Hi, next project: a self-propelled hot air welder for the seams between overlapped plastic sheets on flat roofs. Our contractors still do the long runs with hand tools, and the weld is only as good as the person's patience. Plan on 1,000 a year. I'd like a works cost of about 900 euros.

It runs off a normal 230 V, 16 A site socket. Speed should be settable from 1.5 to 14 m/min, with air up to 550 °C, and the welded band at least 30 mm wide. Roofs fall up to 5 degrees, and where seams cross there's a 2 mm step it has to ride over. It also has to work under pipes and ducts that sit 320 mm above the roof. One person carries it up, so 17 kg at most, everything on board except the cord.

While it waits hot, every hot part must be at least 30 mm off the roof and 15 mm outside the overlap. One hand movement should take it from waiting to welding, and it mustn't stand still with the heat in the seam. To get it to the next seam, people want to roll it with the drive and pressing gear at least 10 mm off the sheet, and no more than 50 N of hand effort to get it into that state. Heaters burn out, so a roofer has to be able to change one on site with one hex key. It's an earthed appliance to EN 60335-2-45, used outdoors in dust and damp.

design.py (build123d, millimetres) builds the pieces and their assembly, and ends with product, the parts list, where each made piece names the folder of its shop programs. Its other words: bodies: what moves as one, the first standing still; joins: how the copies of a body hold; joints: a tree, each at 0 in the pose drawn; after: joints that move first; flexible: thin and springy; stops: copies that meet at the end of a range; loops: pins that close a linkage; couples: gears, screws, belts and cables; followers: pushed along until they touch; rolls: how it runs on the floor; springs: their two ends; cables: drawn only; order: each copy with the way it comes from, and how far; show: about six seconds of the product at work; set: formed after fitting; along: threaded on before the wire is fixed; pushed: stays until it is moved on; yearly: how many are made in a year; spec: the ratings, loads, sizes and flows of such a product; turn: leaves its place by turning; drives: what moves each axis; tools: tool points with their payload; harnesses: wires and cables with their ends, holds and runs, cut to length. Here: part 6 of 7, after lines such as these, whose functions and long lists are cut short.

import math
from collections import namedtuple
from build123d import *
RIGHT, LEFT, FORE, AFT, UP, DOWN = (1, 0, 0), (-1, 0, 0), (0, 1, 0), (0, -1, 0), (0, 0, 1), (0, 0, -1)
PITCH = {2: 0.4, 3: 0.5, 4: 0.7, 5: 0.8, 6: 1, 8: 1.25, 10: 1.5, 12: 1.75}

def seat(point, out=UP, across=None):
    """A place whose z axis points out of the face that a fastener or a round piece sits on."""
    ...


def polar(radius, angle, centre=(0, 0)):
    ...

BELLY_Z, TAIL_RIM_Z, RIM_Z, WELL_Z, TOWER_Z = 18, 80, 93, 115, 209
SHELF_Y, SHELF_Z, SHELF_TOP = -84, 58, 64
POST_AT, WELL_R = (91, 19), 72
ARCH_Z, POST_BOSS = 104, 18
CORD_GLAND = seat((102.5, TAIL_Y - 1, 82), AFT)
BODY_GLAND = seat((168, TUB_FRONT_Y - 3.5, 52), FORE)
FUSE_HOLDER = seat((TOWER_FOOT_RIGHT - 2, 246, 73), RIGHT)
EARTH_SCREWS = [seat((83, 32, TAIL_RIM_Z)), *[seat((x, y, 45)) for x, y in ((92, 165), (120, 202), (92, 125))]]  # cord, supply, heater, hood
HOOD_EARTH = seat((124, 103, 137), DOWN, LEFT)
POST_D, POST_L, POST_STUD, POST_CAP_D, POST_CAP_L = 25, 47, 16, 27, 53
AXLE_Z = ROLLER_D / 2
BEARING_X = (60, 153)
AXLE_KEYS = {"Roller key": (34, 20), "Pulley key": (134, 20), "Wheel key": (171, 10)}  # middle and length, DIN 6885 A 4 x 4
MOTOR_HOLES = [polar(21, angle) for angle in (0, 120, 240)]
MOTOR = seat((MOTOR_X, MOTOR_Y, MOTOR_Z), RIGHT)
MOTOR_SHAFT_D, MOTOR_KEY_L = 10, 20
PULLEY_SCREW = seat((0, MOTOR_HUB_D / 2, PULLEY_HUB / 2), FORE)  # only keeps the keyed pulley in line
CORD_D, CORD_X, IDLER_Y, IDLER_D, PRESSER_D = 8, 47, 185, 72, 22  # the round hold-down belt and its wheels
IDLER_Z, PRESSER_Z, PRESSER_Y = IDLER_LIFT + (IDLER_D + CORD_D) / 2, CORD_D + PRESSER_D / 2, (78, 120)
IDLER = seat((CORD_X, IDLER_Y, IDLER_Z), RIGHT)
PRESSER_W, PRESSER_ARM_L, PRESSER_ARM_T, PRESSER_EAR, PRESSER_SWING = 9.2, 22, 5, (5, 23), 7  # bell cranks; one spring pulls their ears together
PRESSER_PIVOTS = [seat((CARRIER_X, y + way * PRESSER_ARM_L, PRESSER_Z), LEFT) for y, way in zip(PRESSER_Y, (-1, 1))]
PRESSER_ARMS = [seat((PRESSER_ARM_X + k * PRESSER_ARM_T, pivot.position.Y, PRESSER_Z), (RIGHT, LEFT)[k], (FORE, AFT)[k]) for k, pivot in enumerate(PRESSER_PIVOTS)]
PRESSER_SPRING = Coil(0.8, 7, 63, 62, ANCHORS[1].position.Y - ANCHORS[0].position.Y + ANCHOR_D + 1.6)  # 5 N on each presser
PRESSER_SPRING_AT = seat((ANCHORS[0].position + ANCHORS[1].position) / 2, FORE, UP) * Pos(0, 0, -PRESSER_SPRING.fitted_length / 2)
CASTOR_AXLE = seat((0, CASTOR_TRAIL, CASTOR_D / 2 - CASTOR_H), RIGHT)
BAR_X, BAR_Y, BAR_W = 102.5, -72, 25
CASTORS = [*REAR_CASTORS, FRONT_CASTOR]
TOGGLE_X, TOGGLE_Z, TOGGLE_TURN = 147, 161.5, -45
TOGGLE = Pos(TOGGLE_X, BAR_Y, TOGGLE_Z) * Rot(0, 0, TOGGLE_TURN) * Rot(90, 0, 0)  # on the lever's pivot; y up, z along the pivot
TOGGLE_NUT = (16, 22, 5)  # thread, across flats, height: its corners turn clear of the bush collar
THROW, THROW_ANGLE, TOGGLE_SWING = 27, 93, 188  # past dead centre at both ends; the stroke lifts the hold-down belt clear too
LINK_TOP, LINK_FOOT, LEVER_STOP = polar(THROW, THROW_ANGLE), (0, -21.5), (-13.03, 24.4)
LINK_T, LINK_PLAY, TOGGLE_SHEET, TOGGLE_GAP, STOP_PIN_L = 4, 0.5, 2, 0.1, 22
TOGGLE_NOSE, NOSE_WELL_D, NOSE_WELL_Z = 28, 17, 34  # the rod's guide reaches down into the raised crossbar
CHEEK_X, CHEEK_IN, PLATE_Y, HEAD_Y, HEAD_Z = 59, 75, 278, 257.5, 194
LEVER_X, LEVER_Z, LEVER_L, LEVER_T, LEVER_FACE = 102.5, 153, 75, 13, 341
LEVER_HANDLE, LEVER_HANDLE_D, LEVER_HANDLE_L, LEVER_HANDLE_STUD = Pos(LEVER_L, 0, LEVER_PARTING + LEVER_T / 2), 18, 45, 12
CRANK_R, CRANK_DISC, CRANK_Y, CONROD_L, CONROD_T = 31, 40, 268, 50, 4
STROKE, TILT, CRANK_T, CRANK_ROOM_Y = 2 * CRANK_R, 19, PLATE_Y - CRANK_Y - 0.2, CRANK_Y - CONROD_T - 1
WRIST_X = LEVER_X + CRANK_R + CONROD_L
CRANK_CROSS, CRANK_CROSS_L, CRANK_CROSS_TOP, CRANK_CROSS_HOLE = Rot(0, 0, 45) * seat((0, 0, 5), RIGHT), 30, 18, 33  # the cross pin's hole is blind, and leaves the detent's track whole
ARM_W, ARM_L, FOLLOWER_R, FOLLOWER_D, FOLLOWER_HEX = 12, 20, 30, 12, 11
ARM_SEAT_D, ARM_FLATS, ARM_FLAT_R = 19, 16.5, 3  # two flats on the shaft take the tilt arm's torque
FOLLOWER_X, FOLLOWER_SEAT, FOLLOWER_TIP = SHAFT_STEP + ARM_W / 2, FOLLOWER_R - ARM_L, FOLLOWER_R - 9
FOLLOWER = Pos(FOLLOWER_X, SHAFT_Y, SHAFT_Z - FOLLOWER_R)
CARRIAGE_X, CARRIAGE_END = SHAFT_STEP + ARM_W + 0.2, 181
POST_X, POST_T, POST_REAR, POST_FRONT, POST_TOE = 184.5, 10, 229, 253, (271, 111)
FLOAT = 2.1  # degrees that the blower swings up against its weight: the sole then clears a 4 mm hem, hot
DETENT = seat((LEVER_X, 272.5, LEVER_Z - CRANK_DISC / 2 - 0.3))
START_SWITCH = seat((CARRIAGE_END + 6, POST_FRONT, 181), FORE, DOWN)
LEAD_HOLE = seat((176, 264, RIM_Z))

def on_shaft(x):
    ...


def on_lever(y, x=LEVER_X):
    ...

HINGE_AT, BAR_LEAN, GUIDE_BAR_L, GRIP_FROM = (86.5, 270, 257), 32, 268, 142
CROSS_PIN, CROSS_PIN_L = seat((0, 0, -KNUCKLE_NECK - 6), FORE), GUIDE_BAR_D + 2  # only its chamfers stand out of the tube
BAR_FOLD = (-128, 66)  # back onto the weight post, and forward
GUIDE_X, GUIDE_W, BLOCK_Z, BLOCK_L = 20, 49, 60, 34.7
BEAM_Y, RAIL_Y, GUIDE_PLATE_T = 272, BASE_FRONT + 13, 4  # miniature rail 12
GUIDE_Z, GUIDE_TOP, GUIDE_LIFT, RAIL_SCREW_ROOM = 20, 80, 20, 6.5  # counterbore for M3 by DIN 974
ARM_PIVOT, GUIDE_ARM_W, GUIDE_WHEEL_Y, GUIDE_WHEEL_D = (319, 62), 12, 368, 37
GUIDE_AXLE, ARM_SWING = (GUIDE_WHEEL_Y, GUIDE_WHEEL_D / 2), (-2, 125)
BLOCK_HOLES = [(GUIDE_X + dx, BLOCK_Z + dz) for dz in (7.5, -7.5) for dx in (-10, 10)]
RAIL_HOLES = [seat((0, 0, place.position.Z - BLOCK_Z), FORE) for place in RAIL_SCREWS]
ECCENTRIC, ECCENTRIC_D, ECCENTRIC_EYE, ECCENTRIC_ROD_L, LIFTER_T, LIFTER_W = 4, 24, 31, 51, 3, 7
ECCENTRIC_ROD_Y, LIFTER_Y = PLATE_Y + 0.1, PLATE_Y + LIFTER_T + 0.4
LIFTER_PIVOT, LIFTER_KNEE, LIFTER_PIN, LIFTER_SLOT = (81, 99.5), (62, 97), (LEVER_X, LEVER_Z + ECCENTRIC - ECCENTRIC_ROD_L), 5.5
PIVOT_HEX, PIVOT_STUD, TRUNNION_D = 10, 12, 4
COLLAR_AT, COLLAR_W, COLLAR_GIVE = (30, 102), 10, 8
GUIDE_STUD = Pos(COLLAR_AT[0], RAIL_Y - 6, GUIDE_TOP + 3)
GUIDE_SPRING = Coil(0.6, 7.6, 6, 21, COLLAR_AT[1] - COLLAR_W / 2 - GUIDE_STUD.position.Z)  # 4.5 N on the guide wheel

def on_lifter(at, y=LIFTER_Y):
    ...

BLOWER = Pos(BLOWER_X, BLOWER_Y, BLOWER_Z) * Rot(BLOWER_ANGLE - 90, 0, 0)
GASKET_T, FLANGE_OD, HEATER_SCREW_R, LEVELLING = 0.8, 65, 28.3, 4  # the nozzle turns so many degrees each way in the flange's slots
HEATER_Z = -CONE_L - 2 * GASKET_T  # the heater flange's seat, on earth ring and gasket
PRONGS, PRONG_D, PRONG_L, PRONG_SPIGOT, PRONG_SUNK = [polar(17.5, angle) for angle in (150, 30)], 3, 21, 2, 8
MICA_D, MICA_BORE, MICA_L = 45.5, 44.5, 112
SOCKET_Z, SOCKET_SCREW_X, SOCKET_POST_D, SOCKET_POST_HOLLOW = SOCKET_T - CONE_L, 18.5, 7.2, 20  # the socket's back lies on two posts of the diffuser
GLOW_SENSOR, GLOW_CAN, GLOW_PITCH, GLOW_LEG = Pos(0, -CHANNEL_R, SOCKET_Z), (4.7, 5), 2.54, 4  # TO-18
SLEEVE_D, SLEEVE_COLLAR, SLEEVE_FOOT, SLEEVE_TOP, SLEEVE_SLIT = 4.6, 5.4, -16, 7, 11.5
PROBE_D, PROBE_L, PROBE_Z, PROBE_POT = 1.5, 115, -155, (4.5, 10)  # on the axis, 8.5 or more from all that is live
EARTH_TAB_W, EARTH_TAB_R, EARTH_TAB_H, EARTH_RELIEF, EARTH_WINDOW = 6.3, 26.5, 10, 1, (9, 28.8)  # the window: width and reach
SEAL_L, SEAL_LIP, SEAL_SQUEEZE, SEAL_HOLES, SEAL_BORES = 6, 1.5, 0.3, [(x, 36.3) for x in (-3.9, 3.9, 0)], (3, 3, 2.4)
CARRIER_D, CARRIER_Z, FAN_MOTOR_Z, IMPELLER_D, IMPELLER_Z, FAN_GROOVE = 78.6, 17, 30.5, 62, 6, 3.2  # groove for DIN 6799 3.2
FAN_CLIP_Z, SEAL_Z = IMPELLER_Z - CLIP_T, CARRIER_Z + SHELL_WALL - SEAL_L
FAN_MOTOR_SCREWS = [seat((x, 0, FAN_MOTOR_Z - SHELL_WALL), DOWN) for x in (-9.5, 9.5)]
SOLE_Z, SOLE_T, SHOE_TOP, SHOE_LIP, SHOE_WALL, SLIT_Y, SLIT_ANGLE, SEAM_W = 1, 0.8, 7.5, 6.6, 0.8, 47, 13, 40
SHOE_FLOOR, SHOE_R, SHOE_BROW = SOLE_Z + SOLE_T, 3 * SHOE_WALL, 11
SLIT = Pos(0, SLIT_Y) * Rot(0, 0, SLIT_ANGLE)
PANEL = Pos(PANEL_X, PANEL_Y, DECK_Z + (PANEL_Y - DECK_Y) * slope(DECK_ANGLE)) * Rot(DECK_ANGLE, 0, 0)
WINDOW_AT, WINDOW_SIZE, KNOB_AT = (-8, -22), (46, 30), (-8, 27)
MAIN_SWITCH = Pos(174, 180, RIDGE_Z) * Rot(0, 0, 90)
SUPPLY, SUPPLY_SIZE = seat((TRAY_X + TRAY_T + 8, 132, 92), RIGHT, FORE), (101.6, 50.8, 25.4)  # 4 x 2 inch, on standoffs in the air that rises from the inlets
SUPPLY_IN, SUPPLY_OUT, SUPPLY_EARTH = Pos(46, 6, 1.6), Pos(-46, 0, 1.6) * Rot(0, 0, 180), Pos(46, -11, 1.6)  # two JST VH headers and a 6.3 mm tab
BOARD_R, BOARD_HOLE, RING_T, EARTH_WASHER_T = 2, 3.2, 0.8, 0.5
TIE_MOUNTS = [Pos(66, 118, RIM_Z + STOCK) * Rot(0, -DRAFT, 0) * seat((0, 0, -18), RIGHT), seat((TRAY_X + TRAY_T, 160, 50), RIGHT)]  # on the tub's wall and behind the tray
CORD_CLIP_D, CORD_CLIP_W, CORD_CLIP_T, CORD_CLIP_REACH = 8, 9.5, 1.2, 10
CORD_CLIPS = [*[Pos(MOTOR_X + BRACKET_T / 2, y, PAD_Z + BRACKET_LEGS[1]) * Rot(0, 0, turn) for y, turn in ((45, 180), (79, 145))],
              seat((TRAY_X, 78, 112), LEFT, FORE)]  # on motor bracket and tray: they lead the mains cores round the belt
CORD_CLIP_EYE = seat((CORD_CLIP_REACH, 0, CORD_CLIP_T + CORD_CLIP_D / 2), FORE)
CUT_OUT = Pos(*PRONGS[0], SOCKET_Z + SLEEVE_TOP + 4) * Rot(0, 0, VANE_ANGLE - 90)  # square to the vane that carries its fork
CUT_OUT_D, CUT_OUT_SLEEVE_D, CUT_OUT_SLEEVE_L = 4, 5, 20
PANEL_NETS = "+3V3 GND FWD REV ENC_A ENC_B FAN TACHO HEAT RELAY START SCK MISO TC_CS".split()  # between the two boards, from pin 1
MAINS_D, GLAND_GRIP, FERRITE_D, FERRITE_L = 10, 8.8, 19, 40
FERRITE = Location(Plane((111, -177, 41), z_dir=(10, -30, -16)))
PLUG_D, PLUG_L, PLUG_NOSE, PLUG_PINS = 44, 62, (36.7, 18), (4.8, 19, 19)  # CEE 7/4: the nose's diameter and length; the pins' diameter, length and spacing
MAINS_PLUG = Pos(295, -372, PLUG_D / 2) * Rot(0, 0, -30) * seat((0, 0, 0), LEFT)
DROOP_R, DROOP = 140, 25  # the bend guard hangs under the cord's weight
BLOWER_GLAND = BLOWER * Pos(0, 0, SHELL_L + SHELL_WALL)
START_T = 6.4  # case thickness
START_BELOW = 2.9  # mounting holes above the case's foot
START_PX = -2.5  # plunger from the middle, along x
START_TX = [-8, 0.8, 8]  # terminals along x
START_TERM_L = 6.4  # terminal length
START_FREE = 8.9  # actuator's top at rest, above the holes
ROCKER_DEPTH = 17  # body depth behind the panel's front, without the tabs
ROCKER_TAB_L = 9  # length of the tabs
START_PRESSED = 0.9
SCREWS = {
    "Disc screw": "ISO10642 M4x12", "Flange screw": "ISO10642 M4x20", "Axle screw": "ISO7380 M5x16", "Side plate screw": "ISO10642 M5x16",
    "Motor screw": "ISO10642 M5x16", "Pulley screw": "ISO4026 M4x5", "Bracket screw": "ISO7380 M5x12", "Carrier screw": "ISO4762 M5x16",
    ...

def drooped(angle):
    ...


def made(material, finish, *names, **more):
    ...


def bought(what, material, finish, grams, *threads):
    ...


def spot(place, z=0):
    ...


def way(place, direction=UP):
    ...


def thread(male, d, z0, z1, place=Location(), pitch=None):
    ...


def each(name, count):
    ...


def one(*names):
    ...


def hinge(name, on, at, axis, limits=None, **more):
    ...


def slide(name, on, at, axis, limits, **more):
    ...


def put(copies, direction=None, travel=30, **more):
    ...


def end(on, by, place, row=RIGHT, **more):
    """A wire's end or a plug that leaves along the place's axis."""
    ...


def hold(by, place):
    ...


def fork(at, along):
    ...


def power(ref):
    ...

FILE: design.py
def earth(k, out):
    return {"on": f"Earth screw-{k}", "by": "ring M4", "at": spot(EARTH_SCREWS[k - 1]), "out": list(out), "row": list(UP)}


def switch_tabs(x, out):
    return end("Main switch-1", "flag 6.3", MAIN_SWITCH * seat((x, 0, -ROCKER_DEPTH - ROCKER_TAB_L + 2), out, FORE), pitch=11)


def supply_end(by, place, height):
    """These are plugged before the tray goes into the tub."""
    return end("Supply-1", by, SUPPLY * place * Pos(0, 0, height), FORE, after="Supply screw-1")


def in_blower(*points):
    return [spot(BLOWER * Pos(point)) for point in points]


def sleeved(*via):
    return {"via": list(via), "cover": "sleeve"}


def through_seal(seal, turn, *leads):
    return {f"{lead} seal": {**hold(seal, BLOWER * Rot(0, 0, turn) * seat((*at, SEAL_Z + SEAL_L / 2), DOWN)), "after": seal} for lead, at in zip(leads, SEAL_HOLES)}


def group(name, *steps):
    return {"group": name, "steps": list(steps)}


ALUMINIUM, CAST, STAINLESS, TURNED = "aluminium 6061-T6", "aluminium A356", "stainless steel 304", "stainless steel 303"
GREEN, RED, ANODISED = "#37935a", "#a5402f rubber", "black anodised"
GEAR_MOTOR = "worm gear motor 24 V 40 W 100 rpm, 2.5 N m, keyed shaft 10 mm, with encoder"
FAN_MOTOR = "brushless motor 24 V 60 W 24000 rpm, 28 x 56, grooved D shaft 4, with built-in driver, open-collector tacho and solder pads"
CASTOR = "swivel castor 30 x 14, tapped M6, 20 kg"
STIFF_CASTOR = f"{CASTOR}, with a disc spring DIN 2093 B 10 x 5.2 x 0.4 beside its wheel"
PLUNGER = "ball plunger M6 x 14, slot, steel, 7 to 14 N"
RAIL = "profile rail and carriage miniature 12, tapped from below, 54 long, 2.84 kN"
ROCKER = "rocker switch with side guards, cut-out 30.2 x 22.2, 2-pole, 16 A 250 V"
MICROSWITCH = "subminiature microswitch 20 x 10 x 6.4, gold contacts, 0.1 A 30 V, solder"
ENCODER = "rotary encoder 11 mm, 20 detents, 20 pulses, shaft 15, push switch"
EARTHED_PLUG = "moulded rubber mains plug CEE 7/4, 16 A 250 V"
LOCKED = {  # screws that turn, shake or are set
    "Axle-1": one("Axle screw"), "Roller hub-1": each("Disc screw", 2), "Motor pulley-1": one("Pulley screw"), "Gear motor-1": each("Motor screw", 3),
    "Belt carrier-1": [*one("Idler screw"), *each("Presser pivot", 2)], **{f"Presser arm-{k}": [f"Presser axle-{k}"] for k in (1, 2)},
    **{f"Castor head-{k}": [f"Rear castor screw-{k}"] for k in (1, 2)}, "Front castor head-1": one("Front castor screw"),
    "Tilt arm-1": one("Follower"), "Carriage-1": one("Trip screw"), "Blower holder-1": one("Jack screw"), "Ramp block-1": one("Detent body", "Rocker pivot"), "Fan motor-1": each("Fan motor screw", 2),
    "Guide arm-1": one("Guide axle"), "Guide case-1": one("Guide stud"), "Guide clevis-1": each("Clevis screw", 2), "Swing lever-1": one("Lever handle"),
}
TAILWARD, NOSEWARD, UNDERSIDE = way(BLOWER), way(BLOWER, DOWN), way(BLOWER, FORE)
TOGGLE_NEAR, TOGGLE_FAR = way(TOGGLE), way(TOGGLE, DOWN)

product = {
    "name": "Self-propelled hot air overlap welder",
    "yearly": 1000,
    "pieces": {
        **made(CAST, "aluminium", "Chassis"),
        **made(CAST, f"{GREEN} paint", "Hood", threads=[thread(False, 10, 0, -POST_BOSS, Pos(*POST_AT, WELL_Z))]),
        **made(ALUMINIUM, "aluminium", "Side plate", "Roller hub", "Roller disc", "Far hub", "Motor bracket", "Idler", "Castor plate", "Crossbar", "Tower base", "Tower cheek",
               "Tower head", "Front plate", "Rod post", "Carriage", "Guide beam", "Guide plate", "Guide clevis", "Blower holder", "Cradle"),
        **made(ALUMINIUM, ANODISED, "Bearing flange"),
        **made(ALUMINIUM, ANODISED, "Guide case", threads=[thread(False, 5, 0, -5.5, GUIDE_STUD)]),
        **made(CAST, "black paint", "Swing lever"),
        **made("mild steel S235", "black paint", "Belt carrier", threads=[thread(False, 5, 0, -5, place) for place in PRESSER_PIVOTS]),
        **made("aluminium 5052-H32", "aluminium", "Tray", "Rating plate"),
        **made("aluminium 5052-H32", ANODISED, "Badge"),
        **made("cast iron", "black paint", "Weight"),
        **made(TURNED, "stainless steel", "Weight post", threads=[thread(True, 10, 0, -POST_STUD), thread(True, 10, POST_L, POST_L + POST_STUD)]),
        **made(TURNED, "stainless steel", "Post cap", threads=[thread(False, 10, 0, 18)]),
        **made(TURNED, "stainless steel", "Presser axle", "Presser pivot", threads=[thread(True, 5, 0, -5)]),
        **made("steel C45", "blackened steel", "Guide stud", threads=[thread(True, 5, 0, -5)]),
        **made("brass C360", "nickel", "Guide axle", threads=[thread(True, 5, 0, -6)]),
        **made(TURNED, "stainless steel", "Lift pin", "Slide rod", "Steady rod", "Lever shaft", "Guide wheel"),
        **made("stainless steel 17-4PH", "stainless steel", "Push rod"),
        **made(STAINLESS, "stainless steel", "Slide shaft", "Shaft flange", "Bar foot", "Bar socket", "Bar knuckle", "Guide bar", "Guard saddle", "Heat guard",
               "Stop ring", "Nozzle horn", "Earth tab"),
        **made("stainless spring steel 301", "stainless steel", "Contact spring"),
        **made("nickel alloy 200", "nickel", "Prong"),
        **made(STAINLESS, "dark grey steel", "Heater flange", "Heater tube", "Inner elbow", "Outer elbow", "Nozzle shoe", "Nozzle sole"),
        **made(STAINLESS, "stainless steel", "Guide arm", threads=[thread(False, 5, 0, -6, seat((GUIDE_X - 3, *GUIDE_AXLE), LEFT))]),
        **made("steel C45", "bright steel", "Axle", "Axle washer", "Short spacer", "Idler spacer", "Crank", "Conrod"),
        **made("steel C45", "blackened steel", "Rocker pivot", threads=[thread(True, 5, 0, -PIVOT_STUD)]),
        **made("spring steel", "zinc steel", "Guide spring", "Presser spring"),
        **made("phosphor bronze", "bronze", "Eccentric rod"),
        **made("mild steel S235", "zinc steel", "Presser arm", threads=[thread(False, 5, 0, PRESSER_ARM_T, Pos(PRESSER_ARM_L, 0))]),
        **made("steel C45", "bright steel", "Tilt arm", threads=[thread(False, 6, ARM_L, ARM_FLATS / 2, seat((0, 0, ARM_W / 2), LEFT))]),
        **made("steel C45", "bright steel", "Follower", threads=[thread(True, 6, FOLLOWER_SEAT, FOLLOWER_TIP)]),
        **made("mild steel S235", "zinc steel", "Toggle base", threads=[thread(True, 16, 0, -TOGGLE_NOSE, pitch=1.5)]),
        **made("mild steel S235", "zinc steel", "Toggle link"),
        **made("structural steel S355", "zinc steel", "Toggle strap", "Toggle lever", "Guide rocker"),
        **made("brass C360", "nickel", "Lever bearing", "Arm bush", "Guide collar"),
        **made("phosphor bronze", "nickel", "Contact sleeve"),
        **made("acetal (POM)", "#e4dcc0 plastic", "Lift bush", "Bush collar"),
        **made("brass C360", "brass", "Presser"),
        **made("alloy steel 42CrMo4", "blackened steel", "Ramp plate", "Follower roller"),
        **made(ALUMINIUM, "aluminium", "Ramp block", threads=[thread(False, 5, 0, -PIVOT_STUD - 2, on_lifter(LIFTER_PIVOT, PLATE_Y))]),
        **made("silicone", RED, "Roller tyre", "Far tyre"),  # 35 Shore A, soft enough to close the seam across the step of one ply
        **made("silicone", "dark grey rubber", "Key mat", "Duct seal"),
        **made("rubber NBR", "black rubber", "Toggle grip", "Bar grip"),
        **made("PA6-GF30 V0", f"{GREEN} plastic", "Blower shell", "Intake cap"),
        **made("PA6-GF30 V0", "black plastic", "Motor carrier", "Impeller"),
        **made("PPS-GF40", "black plastic", "Diffuser", "Blower cone"),
        **made("PC-ABS V0", "dark grey plastic", "Panel"),
        **made("PC", "clear", "Window"),
        **made("ceramic steatite", "white ceramic", "Element socket"),
        **made("ceramic C410", "white ceramic", "Element core", "Element spacer"),
        **made("kanthal FeCrAl", "grey steel", "Heating coil", flexible=True),
        **made("mica sheet", "light grey mica", "Gasket"),
        **made("FR4", "green board", "Power board", "Control board"),
        **made("silicone", "dark grey rubber", "Sensor seal"),

        **{name: {"bought": size, "finish": "blackened steel" if name == "Hood side screw" else "zinc steel"} for name, size in SCREWS.items()},
        **{name: bought(f"parallel key DIN6885 A 4 x 4 x {length}, steel C45", "steel C45", "bright steel", 0.12 * length) for name, (_, length) in AXLE_KEYS.items()},
        **{name: bought(f"slotted spring pin ISO 8752 4 x {length}, heavy duty, 11.24 kN", "spring steel", "oiled spring steel", 0.06 * length)
           for name, length in (("Crank cross pin", CRANK_CROSS_L), ("Lever cross pin", 20), ("Knuckle cross pin", CROSS_PIN_L), ("Stop pin", STOP_PIN_L))},
        **{name: bought(f"wrapped composite bush {size}", "mild steel strip with sintered bronze and PTFE lining", "tin-plated steel", grams)
           for name, size, grams in (("Shaft bush", "20 x 23 x 15", 11.4), ("Steady bush", "8 x 10 x 10", 2.1), ("End bush", "10 x 12 x 10", 2.6), ("Rod bush", "10 x 12 x 8", 2.1))},
        "Axle bearing inner ring": {"bought": "BEARING 6001"}, "Axle bearing outer ring": {"bought": "BEARING 6001"},
        "Idler bearing inner ring": {"bought": "BEARING 608"}, "Idler bearing outer ring": {"bought": "BEARING 608"},
        "Side plate dowel": {"bought": "ISO2338 4x12"}, "Link pin": {"bought": "ISO2338 4x10"}, "Wrist pin": {"bought": "ISO2338 6x12"}, "Crank pin": {"bought": "ISO2338 6x12"}, "Crank stop": {"bought": "ISO2338 5x16"},
        "Tower dowel": {"bought": "ISO2338 4x12"}, "Shell insert": {"bought": "INSERT M5x8"}, "Follower clip": {"bought": "DIN6799 4"},
        "Toggle nut": bought("thin nut DIN 80705 M16 x 1.5, 22 across flats", "mild steel", "zinc steel", 9, thread(False, 16, 0, TOGGLE_NUT[2], pitch=1.5)),
        "Cone insert": bought("headed heat-set insert M4 x 6, head 7 x 0.8", "brass", "brass", 0.6, thread(False, 4, GASKET_T, -6)),
        "Rocker pin": {"bought": "ISO2338 4x6"}, "Wheel nut": {"bought": "ISO7040 M8"},
        "Pivot washer": {"bought": "ISO7089 M5"}, "Sleeve clip": {"bought": "DIN6799 2.3"}, "Impeller clip": {"bought": "DIN6799 3.2"},
        "Arm friction washer": bought("disc spring DIN 2093 A, 12.5 x 6.2 x 0.7, 660 N", "spring steel 51CrV4", "phosphated, dark grey", 0.51),
        "Castor friction washer": bought(STIFF_CASTOR, "spring steel 51CrV4", "phosphated, dark grey", 0.18),
        "Wheel washer": bought("heavy washer DIN 7349 8.4 x 21 x 4", "mild steel", "zinc steel", 9),
        "Earth washer": bought("toothed lock washer DIN 6797 A 4.3", "spring steel", "zinc steel", 0.1),
        "Hood earth tab": bought("flat tab 6.3 x 0.8 with M4 eye, DIN 46342", "brass", "tin-plated", 0.8),
        "Trip pin": bought("hardened dowel pin 4 m6 x 16, steel, ISO 8734", "hardened steel, 60 HRC", "ground steel", 1.58),
        "Spring anchor": bought("grooved pin with round head ISO 8746 4 x 16", "mild steel", "zinc steel", 2),
        "Circlip": bought("shaft circlip DIN 471 16 x 1, groove 15.2 x 1.1", "spring steel", "blackened spring steel", 0.76),
        **{name: {**bought(f"flat head solid rivet {size}", "mild steel", "zinc steel", grams), "set": True}
           for name, size, grams in (("Pivot rivet", "5 x 18", 3), ("Link rivet", "5 x 12", 2.1))},
        "Side cap": {**bought("soft push-in cover cap 16", "polyethylene", "black plastic", 0.4), "flexible": True},
        "Hood plug": bought("hole plug 6.5", "PA6", "black plastic", 0.3),
        "Gear motor": bought(GEAR_MOTOR, "steel", "zinc steel", 1080, *[thread(False, 5, 0, -12, Pos(x, y)) for x, y in MOTOR_HOLES]),
        "Gear motor shaft": bought(GEAR_MOTOR, "steel", "bright steel", 36),
        "Motor key": bought(f"parallel key DIN6885 A 3 x 3 x {MOTOR_KEY_L}, steel C45", "steel C45", "bright steel", 1.4),
        "Axle pulley": bought("timing pulley AT5, 30 teeth, 16 mm belt, bore 12, keyway", "aluminium", "aluminium", 105),
        "Motor pulley": bought("timing pulley AT5, 16 teeth, 16 mm belt, bore 10, keyway", "aluminium", "aluminium", 26, thread(False, 4, 0, -5, PULLEY_SCREW)),
        "Toothed belt": bought("toothed belt 16 AT5 255, steel cord", "polyurethane rubber", "grey rubber", 14),
        "Round belt": bought("round drive belt 8 mm, endless, 600 long", "polyurethane rubber", "#1f5a48 plastic", 36),
        **{name: bought(kind, "zinc steel", "zinc steel", 16, thread(False, 6, 0, -11)) for name, kind in (("Castor head", STIFF_CASTOR), ("Front castor head", CASTOR))},
        **{name: bought(kind, "zinc steel", "zinc steel", 32) for name, kind in (("Castor fork", STIFF_CASTOR), ("Front castor fork", CASTOR))},
        **{name: bought(kind, "polyurethane", "#7c8187 plastic", 10) for name, kind in (("Castor wheel", STIFF_CASTOR), ("Front castor wheel", CASTOR))},
        "Detent body": bought(PLUNGER, "mild steel", "blackened steel", 2.36, thread(True, 6, -14, 0)),
        "Detent ball": bought(PLUNGER, "hardened steel", "hardened steel", 0.18),
        "Guide rail": bought(RAIL, "bearing steel", "ground steel", 35, *[thread(False, 3, 0, -8, place) for place in RAIL_HOLES]),
        "Guide block": bought(RAIL, "bearing steel", "ground steel", 34, *[thread(False, 3, 0, -3.5, seat((x - GUIDE_X, -13, z - BLOCK_Z), AFT)) for x, z in BLOCK_HOLES]),
        "Clamp knob": bought("fluted clamping knob 40, brass insert M8", "PA6", "black plastic", 30, thread(False, 8, 0, 13)),
        "Lever handle": bought(f"fixed taper handle {LEVER_HANDLE_D} x {LEVER_HANDLE_L}, steel stud M6 x {LEVER_HANDLE_STUD}", "PA6", "black plastic", 14, thread(True, 6, 0, -LEVER_HANDLE_STUD)),
        "Fan motor": bought(FAN_MOTOR, "steel", "aluminium", 150, *[thread(False, 3, 0, 5, Pos(place.position.X, 0)) for place in FAN_MOTOR_SCREWS]),
        "Fan shaft": bought(FAN_MOTOR, "steel", "bright steel", 8),
        "Intake mesh": {**bought("woven filter disc 45 x 29, slit, 0.5 mm mesh", STAINLESS, "stainless steel", 1), "flexible": True},
        "Mica tube": bought(f"mica tube {MICA_D} x {MICA_BORE} x {MICA_L}", "mica", "silver grey", 16),
        "Thermocouple": bought("sheathed duplex thermocouple K, insulated junctions, 1.5 x 115, pot seal 4.5 x 10 with four tails, 1000 C", STAINLESS, "stainless steel", 2.2),
        "Cord gland": bought("cable gland M20 x 1.5 with bend guard, for 10 mm cord", "PA6", "black plastic", 20, thread(True, 20, 0, -8, pitch=1.5)),
        "Conduit gland": bought("straight fitting M20 x 1.5 for 18.5 mm corrugated conduit, with strain relief", "PA6", "black plastic", 10, thread(True, 20, 0, -9, pitch=1.5)),
        "Ferrite": bought("ferrite sleeve 19 x 40 for 10 mm cord", "ferrite", "black plastic", 32),
        "Mains plug": bought(EARTHED_PLUG, "rubber", "black rubber", 62),
        "Plug pin": bought(EARTHED_PLUG, "brass", "nickel", 4),
        "Plug earth contact": bought(EARTHED_PLUG, "brass", "nickel", 1.4),
        "Fuse holder": bought("panel fuse holder M12 x 1 with fuse 5 x 20, T 2 A 250 V", "PBT", "black plastic", 8, thread(True, 12, 0, -9, pitch=1)),
        "Main switch": bought(ROCKER, "pa66", "black plastic", 11.6),
        "Switch rocker": bought(ROCKER, "pa66", "black plastic", 3.9),
        "Start switch": bought(MICROSWITCH, "pbt", "black plastic", 1.3),
        "Start plunger": bought(MICROSWITCH, "pbt", "red plastic", 0.02),
        "Start terminals": bought(MICROSWITCH, "brass", "silver-plated", 0.28),
        "Supply": bought("open-frame power supply 24 V 180 W, 7.5 A without a fan, 101.6 x 50.8 x 25.4", "FR4, ferrite and aluminium", "green board", 200),
        "Standoff": bought("male-female hexagon standoff M3 x 8 + 4, 5.5 across flats, brass", "brass", "brass", 1.6, thread(False, 3, 0, -6), thread(True, 3, -8, -11.8)),
        "Thermal fuse": bought("thermal fuse 184 C, 16 A 250 V, 4 x 11", "brass", "silver-plated", 1),
        "Fuse sleeve": bought(f"silicone-coated glass sleeving {CUT_OUT_D} x 0.5, {CUT_OUT_SLEEVE_L} long, 4 kV, 250 C", "silicone", "white rubber", 0.2),
        "Glow sensor": bought("silicon phototransistor BPW76A, TO-18 with flat window, 125 C", "steel and glass", "nickel", 0.3),
        "Cord clip": bought(f"P-clip for {CORD_CLIP_D} mm cable, {CORD_CLIP_W} wide, M3", "PA66", "black plastic", 0.6),
        "Tie mount": bought("self-adhesive cable tie mount 19 x 19", "PA6", "white plastic", 0.8),
        "Triac": bought("triac BTA26-600B, 25 A 600 V, insulated TOP3", "epoxy", "black plastic", 4.5),
        "Display": bought("graphic LCD 128 x 64 with backlight, 47 x 32, 3.3 V", "glass", "dark grey glass", 12),
        "Encoder": bought(ENCODER, "zinc steel", "zinc steel", 4.5),
        "Encoder shaft": bought(ENCODER, "aluminium", "aluminium", 1.05),
        "Panel knob": bought("fluted push-on knob 22 x 17 for a 6 mm D shaft", "ABS", "black plastic", 5),
    },
    "bodies": {
        "frame": ["Chassis-1"],
        "roller": [*one("Axle", *AXLE_KEYS, "Roller hub", "Roller tyre", "Roller disc", "Axle pulley", "Short spacer", "Far hub", "Far tyre"),
                   *each("Disc screw", 2), *each("Axle bearing inner ring", 2), *one("Axle washer", "Axle screw", "Wheel washer", "Wheel nut")],
        "motor shaft": one("Gear motor shaft", "Motor key", "Motor pulley", "Pulley screw"),
        "idler": one("Idler", "Idler bearing outer ring"),
        **{f"presser {k}": [f"Presser-{k}"] for k in (1, 2)},
        **{f"presser arm {k}": [f"Presser arm-{k}", f"Presser axle-{k}", f"Spring anchor-{k}"] for k in (1, 2)},
        "lift lever": [*each("Toggle lever", 2), *one("Toggle grip", "Link rivet", "Stop pin")],
        "lift link": one("Toggle link"),
        "lift": [*one("Crossbar", "Push rod", "Link pin"), *each("Lift pin", 2), *each("Crossbar screw", 3), *each("Castor head", 2), *each("Rear castor screw", 2)],
        **{f"castor {k}": [f"Castor fork-{k}", f"Castor friction washer-{k}"] for k in (1, 2)},
        "castor 3": one("Front castor fork"),
        **{f"castor wheel {k}": [f"Castor wheel-{k}"] for k in (1, 2)},
        "castor wheel 3": one("Front castor wheel"),
        "swing lever": one("Swing lever", "Lever handle", "Lever shaft", "Lever cross pin", "Crank", "Crank cross pin", "Crank pin"),
        "conrod": one("Conrod"),
        "detent": one("Detent ball"),
        "blower slide": one("Carriage", "Steady rod", "Wrist pin", "Trip pin", "Trip screw"),
        "blower tilt": [*one("Slide shaft", "End bush", "Tilt arm", "Follower", "Follower clip", "Circlip", "Shaft flange", "Blower holder", "Jack screw", "Cradle", "Corner screw", "Blower shell", "Blower cone", "Diffuser", "Motor carrier",
                             "Fan motor", "Intake cap", "Intake mesh", "Intake screw", "Element socket", "Element core", "Element spacer", "Thermocouple", "Mica tube", "Gasket", "Heater flange", "Heater tube", "Stop ring", "Heat guard",
                             "Inner elbow", "Outer elbow", "Nozzle shoe", "Nozzle sole", "Nozzle horn"), "Conduit gland-2",
                        *each("Height screw", 2), *each("Holder screw", 2), *each("Cradle screw", 4), *each("Shell insert", 4), *each("Shell screw", 4), *each("Fan motor screw", 2),
                        *each("Socket screw", 2), *each("Prong", 2), *each("Contact sleeve", 2), *each("Contact spring", 2), *each("Sleeve clip", 2),
                        *one("Duct seal", "Sensor seal", "Heating coil", "Earth tab", "Thermal fuse", "Fuse sleeve", "Glow sensor"),
                        *each("Heater screw", 4), *each("Earth washer", 9)[5:], *each("Cone insert", 4), *each("Guard saddle", 2), *each("Guard screw", 2)],
        "follower roller": one("Follower roller"),
        "impeller": one("Fan shaft", "Impeller", "Impeller clip"),
        "guide bar": ["Bar knuckle-2", *one("Knuckle cross pin", "Guide bar", "Bar grip", "Knuckle screw")],
        "clamp knob": one("Clamp knob"),
        "start switch": one("Start plunger"),
        "guide slide": [*one("Guide rail", "Guide case", "Guide plate", "Guide clevis", "Arm bush", "Arm friction washer", "Guide stud", "Guide spring"),
                        *each("Rail screw", 2), *each("Case screw", 4), *each("Clevis screw", 2)],
        "guide arm": one("Guide arm", "Guide axle"),
        "guide wheel": one("Guide wheel"),
        "guide collar": one("Guide collar"),
        "guide rocker": one("Guide rocker", "Rocker pin"),
        "eccentric rod": one("Eccentric rod"),
        "main switch": one("Switch rocker"),
        "panel knob": one("Encoder shaft", "Panel knob"),
    },
    "joins": [
        ["Rating plate-1", "Hood-1", "glue"], ["Badge-1", "Hood-1", "glue"], ["Hood plug-1", "Hood-1", "snap"], ["Side cap-1", "Side plate-1", "press"],
        *[[part, "Chassis-1", "press"] for part in (*each("Side plate dowel", 2), *each("Lift bush", 2))],
        ["Weight-1", "Hood-1", "rests"], ["Weight-2", "Weight-1", "rests"],
        ["Roller tyre-1", "Roller hub-1", "glue"], ["Far tyre-1", "Far hub-1", "glue"],  # primer and silicone adhesive
        ["Axle bearing outer ring-1", "Bearing flange-1", "press"], ["Axle bearing outer ring-2", "Chassis-1", "press"], ["Idler bearing outer ring-1", "Idler-1", "press"],
        *[[f"Bush collar-{k}", f"Lift bush-{k}", "snap"] for k in (1, 2)],
        *[[strap, "Toggle base-1", "weld"] for strap in each("Toggle strap", 2)], *[[bush, "Toggle base-1", "press"] for bush in each("Rod bush", 2)],
        *[["Pivot rivet-1", strap, "stake"] for strap in each("Toggle strap", 2)],
        *[[part, lever, how] for part, how in (("Link rivet-1", "stake"), ("Stop pin-1", "press")) for lever in each("Toggle lever", 2)],
        *[["Toggle grip-1", lever, "glue"] for lever in each("Toggle lever", 2)],
        ["Link pin-1", "Push rod-1", "press"], ["Rocker pin-1", "Guide rocker-1", "press"], *[[f"Spring anchor-{k}", f"Presser arm-{k}", "press"] for k in (1, 2)],
        ["Shaft bush-1", "Tower cheek-1", "press"], ["Steady bush-1", "Tower cheek-1", "press"], ["End bush-1", "Slide shaft-1", "press"], *[[dowel, "Tower base-1", "press"] for dowel in each("Tower dowel", 4)],
        ["Slide rod-1", "Rod post-1", "press"], ["Steady rod-1", "Carriage-1", "press"], ["Wrist pin-1", "Carriage-1", "press"], ["Crank pin-1", "Crank-1", "press"],
        ["Lever bearing-1", "Front plate-1", "press"], *[[stop, "Front plate-1", "press"] for stop in each("Crank stop", 2)],
        ["Crank cross pin-1", "Crank-1", "press"], ["Crank cross pin-1", "Lever shaft-1", "press"],
        ["Lever cross pin-1", "Swing lever-1", "press"], ["Lever cross pin-1", "Lever shaft-1", "press"],
        ["Circlip-1", "Slide shaft-1", "snap"], ["Follower clip-1", "Follower-1", "snap"], ["Shaft flange-1", "Slide shaft-1", "weld"], ["Bar socket-1", "Bar foot-1", "weld"],
        ["Bar knuckle-1", "Bar socket-1", "weld"], ["Knuckle cross pin-1", "Bar knuckle-2", "press"], ["Knuckle cross pin-1", "Guide bar-1", "press"], ["Bar grip-1", "Guide bar-1", "press"],
        ["Knuckle screw-1", "Bar knuckle-2", "glue"],  # retaining compound, so that it doesn't turn with the knob
        *[[screw, part, "glue"] for part, screws in LOCKED.items() for screw in screws],  # thread locker, which a key still undoes
        *[[insert, "Blower shell-1", "press"] for insert in each("Shell insert", 4)], *[[insert, "Blower cone-1", "press"] for insert in each("Cone insert", 4)],  # knurled, and set in hot
        ["Impeller-1", "Fan shaft-1", "press"], ["Impeller clip-1", "Fan shaft-1", "snap"], ["Intake mesh-1", "Intake cap-1", "snap"],
        *[[f"{part}-{k}", f"Contact sleeve-{k}", "snap"] for part in ("Sleeve clip", "Contact spring") for k in (1, 2)],
        *[[prong, "Heating coil-1", "weld"] for prong in each("Prong", 2)],
        *[[prong, "Element core-1", "glue"] for prong in each("Prong", 2)], *[[sensor, "Element socket-1", "glue"] for sensor in one("Thermocouple", "Glow sensor")],  # ceramic cement
        *[[part, "Heater tube-1", "weld"] for part in (*one("Heater flange", "Stop ring", "Inner elbow", "Outer elbow"), *each("Guard saddle", 2))],
        *[[part, "Nozzle shoe-1", "weld"] for part in one("Inner elbow", "Outer elbow", "Nozzle sole", "Nozzle horn")], ["Inner elbow-1", "Outer elbow-1", "weld"], ["Nozzle horn-1", "Outer elbow-1", "weld"],
        ["Thermal fuse-1", "Contact sleeve-1", "crimp"], ["Tie mount-1", "Chassis-1", "glue"], ["Tie mount-2", "Tray-1", "glue"],
        ["Main switch-1", "Hood-1", "snap"], ["Panel-1", "Hood-1", "glue"], ["Window-1", "Panel-1", "glue"],
        ["Triac-1", "Power board-1", "solder"], ["Display-1", "Control board-1", "solder"], ["Encoder-1", "Control board-1", "solder"], ["Panel knob-1", "Encoder shaft-1", "press"],
    ],
    "joints": [
        hinge("roller", "frame", (BEARING_X[0], 0, AXLE_Z), LEFT),
        hinge("motor shaft", "frame", spot(MOTOR), LEFT),
        hinge("idler", "frame", spot(IDLER), LEFT),
        *[hinge(f"presser arm {k + 1}", "frame", spot(place), way(place), [-PRESSER_SWING, PRESSER_SWING]) for k, place in enumerate(PRESSER_ARMS)],
        *[hinge(f"presser {k + 1}", f"presser arm {k + 1}", (CORD_X, y, PRESSER_Z), LEFT) for k, y in enumerate(PRESSER_Y)],
        hinge("lift lever", "frame", spot(TOGGLE), TOGGLE_FAR, [0, TOGGLE_SWING]),
        hinge("lift link", "lift lever", spot(TOGGLE * Pos(*LINK_TOP)), TOGGLE_NEAR),
        slide("lift", "frame", (TOGGLE_X, BAR_Y, SHELF_Z), DOWN, [0, 2 * THROW], lifted=True),
        *[hinge(f"castor {k + 1}", on, spot(place), UP) for k, (on, place) in enumerate(zip(("lift", "lift", "frame"), CASTORS))],
        *[hinge(f"castor wheel {k + 1}", f"castor {k + 1}", spot(place * CASTOR_AXLE), way(place, LEFT if k < 2 else RIGHT)) for k, place in enumerate(CASTORS)],
        hinge("swing lever", "frame", spot(on_lever(PLATE_Y)), AFT, [0, 180], holds_by=["Detent ball-1", "Crank-1"]),
        hinge("conrod", "swing lever", spot(on_lever(CRANK_Y, LEVER_X + CRANK_R)), FORE),
        slide("detent", "frame", spot(DETENT), DOWN, [0, 1]),
        slide("blower slide", "frame", spot(on_shaft(CARRIAGE_X)), LEFT, [0, STROKE]),
        hinge("blower tilt", "blower slide", spot(on_shaft(CARRIAGE_X)), LEFT, [0, TILT + FLOAT]),
        hinge("follower roller", "blower tilt", spot(FOLLOWER), UP),
        hinge("impeller", "blower tilt", spot(BLOWER, FAN_MOTOR_Z), TAILWARD),
        hinge("guide bar", "frame", HINGE_AT, LEFT, {"slide": [0, PITCH[8]], "turn": list(BAR_FOLD)}, type="turn-slide", holds_by=["Clamp knob-1", "Bar knuckle-1"],
              after={"clamp knob": 360, "guide bar.slide": PITCH[8]}),  # one turn of the knob lets the face teeth pass
        hinge("clamp knob", "guide bar", HINGE_AT, RIGHT, [0, 2592], type="screw", pitch=PITCH[8], comes_out=True),
        slide("start switch", "frame", spot(START_SWITCH * Pos(START_PX, START_FREE, START_T / 2)), RIGHT, [-START_PRESSED, 1 - START_PRESSED]),
        slide("guide slide", "frame", (GUIDE_X, RAIL_Y, BLOCK_Z), UP, [0, GUIDE_LIFT]),
        slide("guide collar", "guide slide", spot(GUIDE_STUD, GUIDE_SPRING.fitted_length + COLLAR_W / 2), DOWN, [0, COLLAR_GIVE]),

        hinge("eccentric rod", "swing lever", spot(on_lifter((LEVER_X, LEVER_Z + ECCENTRIC), ECCENTRIC_ROD_Y)), FORE),
        hinge("guide rocker", "frame", spot(on_lifter(LIFTER_PIVOT)), FORE),
        hinge("guide arm", "guide slide", (GUIDE_X, *ARM_PIVOT), RIGHT, list(ARM_SWING), holds_by=["Arm friction washer-1", "Guide arm-1"], after={"swing lever": 180}),
        hinge("guide wheel", "guide arm", (0, *GUIDE_AXLE), LEFT),
        hinge("main switch", "frame", spot(MAIN_SWITCH), way(MAIN_SWITCH, AFT), [0, 16], holds_by=["Switch rocker-1", "Main switch-1"]),
        hinge("panel knob", "frame", spot(PANEL * Pos(*KNOB_AT)), way(PANEL)),
    ],
    "stops": [
        *[{"joint": f"presser arm {k}", "at": end, "between": [f"Spring anchor-{k}", "Belt carrier-1"]} for k in (1, 2) for end in (-PRESSER_SWING, PRESSER_SWING)],
        {"joint": "lift lever", "at": 0, "between": ["Toggle link-1", "Pivot rivet-1"]},
        {"joint": "lift lever", "at": TOGGLE_SWING, "between": ["Stop pin-1", "Toggle strap-1"]},
        {"joint": "swing lever", "at": 0, "between": ["Crank-1", "Crank stop-2"]},
        {"joint": "swing lever", "at": 180, "between": ["Crank-1", "Crank stop-1"]},
        *[{"joint": "guide slide", "at": end, "between": ["Guide case-1", "Guide block-1"]} for end in (0, GUIDE_LIFT)],
        {"joint": "guide arm", "at": ARM_SWING[0], "between": ["Guide arm-1", "Clevis screw-2"]},
        {"joint": "guide arm", "at": ARM_SWING[1], "between": ["Guide arm-1", "Guide clevis-1"]},
        {"joint": "guide bar.turn", "at": BAR_FOLD[0], "between": ["Bar grip-1", "Post cap-1"]},
        {"joint": "guide bar.turn", "at": BAR_FOLD[1], "between": ["Bar knuckle-2", "Bar knuckle-1"]},
    ],
    "loops": [
        {"between": ["lift link", "lift"], "at": spot(TOGGLE * Pos(*LINK_FOOT)), "axis": TOGGLE_NEAR},
        {"between": ["conrod", "blower slide"], "at": spot(on_lever(CRANK_Y - CONROD_T / 2, WRIST_X)), "axis": list(FORE)},
        {"between": ["eccentric rod", "guide rocker"], "at": spot(on_lifter(LIFTER_PIN), -LIFTER_T / 2), "axis": list(FORE)},
        {"between": ["guide rocker", "guide collar"], "type": "slot", "at": spot(on_lifter(COLLAR_AT), LIFTER_T / 2), "axis": list(FORE),
         "along": list((on_lifter(COLLAR_AT).position - on_lifter(LIFTER_PIVOT).position).normalized())},
    ],
    "couples": [
        {"follows": "motor shaft", "drive": "roller", "between": ["Motor pulley-1", "Axle pulley-1"], "belt": "Toothed belt-1"},
        {"follows": "idler", "drive": "roller", "between": ["Idler-1", "Roller hub-1"], "belt": "Round belt-1"},
        *[{"follows": f"presser {k}", "drive": "roller", "between": [f"Presser-{k}", "Roller hub-1"], "belt": "Round belt-1"} for k in (1, 2)],
    ],
    "followers": [
        {"joint": "blower tilt", "between": ["Follower roller-1", "Ramp plate-1"], "pushed": True},  # between the flanks the blower's weight keeps the nozzle down
        {"joint": "detent", "between": ["Detent ball-1", "Crank-1"], "toward": -1},
        {"joint": "start switch", "between": ["Start plunger-1", "Trip pin-1"], "toward": -1},
        {"joint": "guide collar", "between": ["Guide collar-1", "Guide stud-1"], "toward": -1},
    ],
    "springs": [
        {"copy": "Guide spring-1", "from": ["guide slide", spot(GUIDE_STUD)], "to": ["guide collar", spot(GUIDE_STUD, GUIDE_SPRING.fitted_length)]},
        {"copy": "Presser spring-1", "from": ["presser arm 1", spot(PRESSER_SPRING_AT)], "to": ["presser arm 2", spot(PRESSER_SPRING_AT, PRESSER_SPRING.fitted_length)]},
    ],
    "rolls": {"along": list(FORE), "wheels": [["roller", "Roller tyre-1"], ["roller", "Far tyre-1"], ["castor wheel 3", "Front castor wheel-1"], ["guide wheel", "Guide wheel-1"]], "driven_by": "roller"},
    "drives": [
        {"joint": "roller", "by": one("Gear motor", "Gear motor shaft"), "rated": 4.4, "peak": 7.4, "speed": 306, "brake": True},
        {"joint": "impeller", "by": one("Fan motor", "Fan shaft"), "rated": 0.019, "peak": 0.038, "speed": 144000, "brake": False},
    ],
    "tools": [{"on": "Nozzle shoe-1", "at": spot(SLIT * Pos(SEAM_W / 2, SHOE_R), SHOE_LIP), "payload_kg": 0.2}],  # the top sheet rides over the shoe
    # Mains, 230 V 15 A: plug, cord 3 x 2.5 mm2, ferrite, cord gland, main switch, power board; earth to the chassis, and from there to supply, hood and heater flange.
    #   Heater, 3300 W, on the building's 16 A fuse: relay and triac on the power board, conduit, thermal fuse. Supply: through the fuse holder, T 2 A.
    # 24 V from the supply, 7.5 A for 4.5 A of steady load and 5.7 A at the drive's limit, to the power board:
    #   gear motor, 1.9 A, and its encoder: bridge on the power board; fan motor, 2.5 A, and its speed input: through the conduit;
    #   two thermocouples in one sheath, for control and for the limit: screened, through the conduit; start switch: a sheathed pair up the rod post; control board: 14 wires from the power board.
    # The glow sensor lies across the fan's tacho. With the air blocked the coils' inlet ends redden; from about 750 C it shorts the pulses, and the power board opens the heater's relay.
    "harnesses": [
        {"name": "Mains cord", "after": "Cord clip-3",
         "ends": {"mains": end("Mains plug-1", "mould", MAINS_PLUG * Pos(0, 0, PLUG_L)), "cores": {"by": "strip", **fork(spot(CORD_GLAND, -10), FORE)},
                  "earth": earth(1, FORE), "switch": switch_tabs(0, LEFT)},
         "holds": {"ferrite": hold("Ferrite-1", FERRITE), "gland": hold("Cord gland-1", CORD_GLAND * Pos(0, 0, 12)),
                   **{f"clip {k}": hold(f"Cord clip-{k}", place * CORD_CLIP_EYE) for k, place in enumerate(CORD_CLIPS, 1)}, "fork": fork(spot(CORD_CLIPS[0] * CORD_CLIP_EYE, -13), FORE)},
         "runs": [["mains", 225, [173, -290, MAINS_D / 2], "ferrite", 140, spot(CORD_GLAND * drooped(DROOP)), spot(CORD_GLAND * drooped(DROOP / 2)), "gland", 22, "cores"],
                  sleeved("cores", 82, [104, 5, 86], "clip 1", 13, "fork"),
                  ["fork", 85, [105, 78, 100], [92, 84, 98], [82, 70, 88], [82, 55, 82], "earth"],  # its slack lies on the gearbox; the clamped live cores come taut first
                  sleeved("fork", 29, "clip 2", 60, [135, 94, 98], "clip 3", 185, [157, 85, 132], [168, 68, 140], [192, 76, 140], [184, 128, 140], "switch")],
         "cables": [{"kind": "3x2.5 rubber cable", "d": MAINS_D, "from": "mains", "to": "cores",
                     "cores": [["LINE", "1", "1", "brown", 15], ["NEUTRAL", "2", "2", "blue", 15], ["PE", "3", "3", "green-yellow", 0]]}],
         "wires": [["LINE", "cores.1", "switch.1", "2.5 mm2 brown", 15], ["NEUTRAL", "cores.2", "switch.2", "2.5 mm2 blue", 15], ["PE", "cores.3", "earth.1", "2.5 mm2 green-yellow"]]},
        {"name": "Switched mains", "after": "@tower",
         "ends": {"switch": switch_tabs(10, RIGHT), "board": power("J1")},
         "runs": [sleeved("board", 195, [146, 142, 138], [140, 176, 134], [150, 203, 108], [184, 204, 112], [180, 220, 136], "switch")],
         "wires": [["L", "switch.1", "board.1", "1.5 mm2 brown silicone", 15], ["N", "switch.2", "board.2", "1.5 mm2 blue silicone", 15]]},
        {"name": "Supply feed", "after": "Fuse holder-1",
         "ends": {"board": {**power("J3"), "after": "Power board-1"}, "supply": supply_end("JST VH 3", SUPPLY_IN, 10),
                  "fuse": end("Fuse holder-1", "spade 4.8", FUSE_HOLDER * seat((0, 0, -29), DOWN, FORE), pitch=6)},
         "holds": {"fork": fork((153, 206, 82), RIGHT)},
         "runs": [sleeved("board", 93, [135, 150, 94], [136, 190, 92], "fork"), ["fork", 74, [176, 204, 90], [196, 192, 98], "supply"], ["fork", 72, [148, 220, 80], [134, 232, 77], [140, 244, 74], "fuse"]],
         "wires": [["L", "board.1", "fuse.1", "0.75 mm2 brown", 0.9], ["FUSED", "fuse.2", "supply.1", "0.75 mm2 brown", 0.9], ["N", "board.2", "supply.3", "0.75 mm2 blue", 0.9]]},
        {"name": "Supply earth", "after": "Fuse holder-1",
         "ends": {"chassis": earth(2, FORE), "supply": supply_end("spade 6.3", SUPPLY_EARTH, 2)},
         "runs": [["supply", 165, [196, 192, 80], [170, 206, 74], [126, 207, 68], [96, 204, 55], "chassis"]],
         "wires": [["PE", "chassis.1", "supply.1", "0.75 mm2 green-yellow"]]},
        {"name": "Hood earth", "after": "Fuse holder-1",
         "ends": {"chassis": earth(4, AFT), "hood": end("Hood earth tab-1", "spade 6.3", HOOD_EARTH * seat((8, 0, RING_T / 2), RIGHT, FORE))},
         "holds": {"wall": {"tie": "Tie mount-1", **fork(spot(TIE_MOUNTS[0], 5.8), FORE)}},
         "runs": [["chassis", 72, [84, 100, 50], [74, 103, 68], "wall", 205, [76, 160, 84], [76, 172, 110], [74, 135, 122], [76, 110, 130], [88, 103, 136], "hood"]],
         "wires": [["PE", "chassis.1", "hood.1", "1.5 mm2 green-yellow"]]},
        {"name": "24 V", "after": "Fuse holder-1",
         "ends": {"supply": supply_end("JST VH 4", SUPPLY_OUT, 10), "board": power("J4")},
         "holds": {"tray": {"tie": "Tie mount-2", "after": "Supply screw-1", **fork(spot(TIE_MOUNTS[1], 6.6), FORE)}},
         "runs": [["supply", 110, [198, 90, 74], [184, 116, 54], "tray"], sleeved("tray", 146, [173, 198, 52], [158, 207, 56], [138, 198, 58], [130, 170, 56], "board")],  # sleeved round the tray's edge
         "wires": [["GND", "supply.2", "board.2", "AWG18 black", 5.7], ["+24V", "supply.3", "board.1", "AWG18 red", 5.7]]},
        {"name": "Drive", "after": "@gear motor",
         "ends": {"motor": end("Gear motor-1", "lead", MOTOR * seat((1, -123, -18), LEFT)), "bridge": power("J5"), "encoder": power("J6")},
         "holds": {"fork": fork((105, 135, 46), AFT)},
         "runs": [["motor", 70, [105, 175, 48], "fork", 43, "bridge"], ["fork", 70, [122, 106, 55], "encoder"]],
         "wires": [["M1", "motor.1", "bridge.1", "AWG22 red", 1.9], ["M2", "motor.2", "bridge.2", "AWG22 black", 1.9],
                   *[[net, f"motor.{k + 2}", f"encoder.{k}", f"AWG26 {colour}", 0.02] for k, (net, colour) in enumerate((("+3V3", "blue"), ("GND", "grey"), ("ENC_A", "yellow"), ("ENC_B", "white")), 1)]]},
        {"name": "Start switch", "after": "@tower",
         "ends": {"switch": end("Start terminals-1", "solder", START_SWITCH * seat((sum(START_TX[:2]) / 2, -START_BELOW - START_TERM_L, START_T / 2), AFT), pitch=START_TX[1] - START_TX[0]), "board": power("J9")},
         "holds": {"post": {"tie": "Rod post-1", **fork((POST_X + POST_T / 2, POST_FRONT + 2.2, 135), (-0.4, 0, -1))}},
         "runs": [["switch", 64, [209, 256, 170], "post", 164, [180, 259, 114], spot(LEAD_HOLE), [168, 255, 81], [150, 225, 66], [134, 200, 50], "board"]],
         "cables": [{"kind": "2x0.14 PVC cable", "d": 3.2, "from": "switch", "to": "board", "cores": [["START", "1", "1", "white", 0.01], ["GND", "2", "3", "grey", 0.01]]}]},
        {"name": "Panel", "after": "@tower",
         "ends": {"power": power("J10"), "control": {"board": "Control board-1", "ref": "J1"}},
         "runs": [{"via": ["power", 220, [116, 192, 90], [112, 150, 106], [98, 128, 100], [88, 160, 92], [90, 190, 106], [90, 170, 120], "control"], "cover": "ties"}],
         "wires": [[net, f"power.{k}", f"control.{k}", "AWG26 red" if k == 1 else "AWG26 grey", 0.05] for k, net in enumerate(PANEL_NETS, 1)]},
        {"name": "Blower", "after": "@blower",
         "ends": {**{name: {**plug, "fitted_in_place": True} for name, plug in (("triac", power("J2")), ("earth", earth(3, (*polar(1, 15), 0))), ("fan plug", power("J7")), ("amplifier", power("J8")))},
                  "fan": end("Fan motor-1", "solder", BLOWER * Pos(0, 0, FAN_MOTOR_Z + 56), pitch=2.5, after="Fan motor-1"),
                  "glow": end("Glow sensor-1", "solder", BLOWER * GLOW_SENSOR * Pos(0, 0, GLOW_LEG), pitch=GLOW_PITCH, after="Glow sensor-1"),
                  "probe": end("Thermocouple-1", "weld", BLOWER * Pos(0, 0, PROBE_Z + PROBE_L + PROBE_POT[1]), pitch=1, after="Thermocouple-1"),  # each tail is sleeved
                  "cut-out": end("Thermal fuse-1", "weld", BLOWER * CUT_OUT * seat((0, 18, 0), FORE), after="Thermal fuse-1"),
                  "sleeve": end("Contact sleeve-2", "weld", BLOWER * Pos(*PRONGS[1], SOCKET_Z + SLEEVE_TOP), after="Thermal fuse-1"),  # crimped into its tail
                  "tab": end("Earth tab-1", "spade 6.3", BLOWER * Pos(0, -EARTH_TAB_R, HEATER_Z + EARTH_TAB_H - 7), after="Earth tab-1")},
         "holds": {"body": hold("Conduit gland-1", BODY_GLAND * Pos(0, 0, 12)), "tail": hold("Conduit gland-2", BLOWER_GLAND * Pos(0, 0, 12)),
                   "fork": fork((158, 222, 46), (0.5, 1, 0.1)), "handle": {**fork(spot(BLOWER, 112), TAILWARD), "body": "blower tilt"},
                   **{name: {"tie": "Fan motor-1", "after": "Fan motor-1", **fork(spot(BLOWER * Pos(0, y), 64), TAILWARD)} for name, y in (("lower", 17.2), ("upper", -17.2))},
                   **through_seal("Duct seal-1", 0, "live", "neutral"), **through_seal("Sensor seal-1", 180, "probe", "earth", "glow")},
         "runs": [sleeved("triac", 140, [143, 170, 134], [140, 204, 110], [146, 212, 64], "fork"), sleeved("fork", 55, "body"), ["earth", 35, "fork"],
                  ["fan plug", 92, [124, 178, 52], [138, 204, 46], "fork"], ["amplifier", 78, [129, 188, 43], [142, 205, 44], "fork"],
                  {"via": ["body", 470, [162, 365, 66], [138, 430, 118], [78, 452, 188], [14, 412, 234], "tail"], "cover": "conduit 13.5"},
                  sleeved("tail", 30, "handle"), ["handle", 24, "fan"], sleeved("handle", 57, *in_blower((0, 17, 90)), "lower"), ["handle", 57, *in_blower((0, -17, 90)), "upper"],
                  # These let the socket stand 20 off its posts to be wired, and the earth's receptacle come out of the cone's mouth
                  ["lower", 54, "live seal", 70, *in_blower((-4, 35, -4), (2, 32, -20), (12, 25, -23)), "cut-out"],
                  ["lower", 54, "neutral seal", 75, *in_blower((4, 35, -2), (2, 22, -12), (6, 11, -8), (13, 9, -13)), "sleeve"],
                  ["upper", 54, "earth seal", 75, *in_blower((-5, -35, -4), (-14, -29, -16), (-15, -19, -14), (-4, -22, -11)), "tab"],
                  ["upper", 54, "probe seal", 76, *in_blower((4, -36, 0), (7, -24, -14), (4, -8, -13)), "probe"],
                  ["upper", 54, "glow seal", 66, *in_blower((0, -36, 0), (3, -28, -15), (0, -17, -10)), "glow"]],
         "wires": [["HEATER", "triac.2", "cut-out.1", "1.5 mm2 brown silicone", 14.4], ["N", "triac.1", "sleeve.1", "1.5 mm2 blue silicone", 14.4], ["PE", "earth.1", "tab.1", "1.5 mm2 green-yellow silicone"]],
         "cables": [{"kind": "4x0.25 silicone cable", "d": 4.2, "from": "fan plug", "to": "fan",  # sheathed, as they lie beside the heater's leads
                     "cores": [["+24V", "1", "1", "red", 2.5], ["GND", "2", "2", "black", 2.5], ["FAN", "3", "3", "orange", 0.01], ["TACHO", "4", "4", "yellow", 0.01]]},
                    {"kind": "2x0.14 PTFE cable", "d": SEAL_BORES[2], "from": "fan", "to": "glow", "cores": [["TACHO", "4", "1", "yellow", 0.001], ["GND", "2", "2", "black", 0.001]]},
                    {"kind": "4x0.08 screened twisted PTFE thermocouple cable", "d": 3, "from": "amplifier", "to": "probe",  # its screen ends on pin 1
                     "cores": [["TC+", "4", "1", "green", 0], ["TC-", "5", "2", "white", 0], ["HOT", "3", "3", "green", 0], ["GND", "2", "4", "white", 0]]}]},
    ],
    "order": [
        put("Chassis-1"),
        group("front castor", put("Castor plate-1"), put(one("Front castor head", "Front castor fork", "Front castor wheel"), DOWN), put("Front castor screw-1", UP)),
        put("@front castor", DOWN, 50), put(each("Castor plate screw", 2), DOWN),
        put(each("Side plate dowel", 2), LEFT), put(each("Lift bush", 2), UP), put("Tie mount-1", path=[[10, 0, 0], [0, 0, 40]]),
        group("power board", put("Power board-1")),  # the supply's feed is soldered in on the bench
        group("tray", put("Tray-1"), put(each("Standoff", 4), LEFT), put([*each("Standoff", 8)[4:], "Tie mount-2"], RIGHT), put("Supply-1", RIGHT), put(each("Supply screw", 4), RIGHT),
              put("Triac-1", LEFT), put("Triac screw-1", LEFT), put("@power board", LEFT), put(each("Power board screw", 4), LEFT)),
        put("@tray", UP, 110), put(each("Tray screw", 2), DOWN),
        put(each("Earth washer", 4), UP, 60), put(each("Earth screw", 4), UP, 60), put("Cord gland-1", AFT), put("Ferrite-1", way(FERRITE)),
        put(["Mains plug-1", *each("Plug pin", 2), *each("Plug earth contact", 2)], UP), put("Conduit gland-1", FORE), put("Fuse holder-1", RIGHT, 45),
        group("gear motor", put("Motor bracket-1"), put(one("Gear motor", "Gear motor shaft"), LEFT, 40), put(each("Motor screw", 3), RIGHT),
              put("Motor key-1", UP), put("Motor pulley-1", RIGHT, 35), put("Pulley screw-1", FORE)),
        put("@gear motor", UP, 100), put(each("Bracket screw", 2), DOWN), put(each("Cord clip", 2), UP), put(each("Clip screw", 2), UP), put("Cord clip-3", LEFT), put("Clip screw-3", LEFT),
        put("Axle pulley-1", UP, 80), put("Toothed belt-1", in_place="wound"),  # endless, looped over both pulleys before the axle goes in
        group("axle", put("Axle-1"), put("Pulley key-1", UP)),
        put("@axle", LEFT, 145), put("Short spacer-1", RIGHT, 40), put("Side plate-1", LEFT, 70), put([*each("Side plate screw", 2), "Side cap-1"], LEFT),
        group("bearing flange", put("Bearing flange-1"), put(one("Axle bearing inner ring", "Axle bearing outer ring"), RIGHT)),
        put("@bearing flange", LEFT, 70), put(each("Flange screw", 3), LEFT),
        put(["Axle bearing inner ring-2", "Axle bearing outer ring-2"], RIGHT, 40), put(one("Roller key", "Wheel key"), UP),
        group("far wheel", put("Far hub-1"), put("Far tyre-1", RIGHT)), put("@far wheel", RIGHT, 60),
        group("roller", put("Roller hub-1"), put("Roller tyre-1", LEFT, 50)), put("@roller", LEFT, 70),
        put("Axle washer-1", LEFT), put("Axle screw-1", LEFT), put("Wheel washer-1", RIGHT), put("Wheel nut-1", RIGHT),
        put("Roller disc-1", LEFT), put(each("Disc screw", 2), LEFT),
        group("idler", put("Idler-1"), put(one("Idler bearing inner ring", "Idler bearing outer ring"), LEFT)),
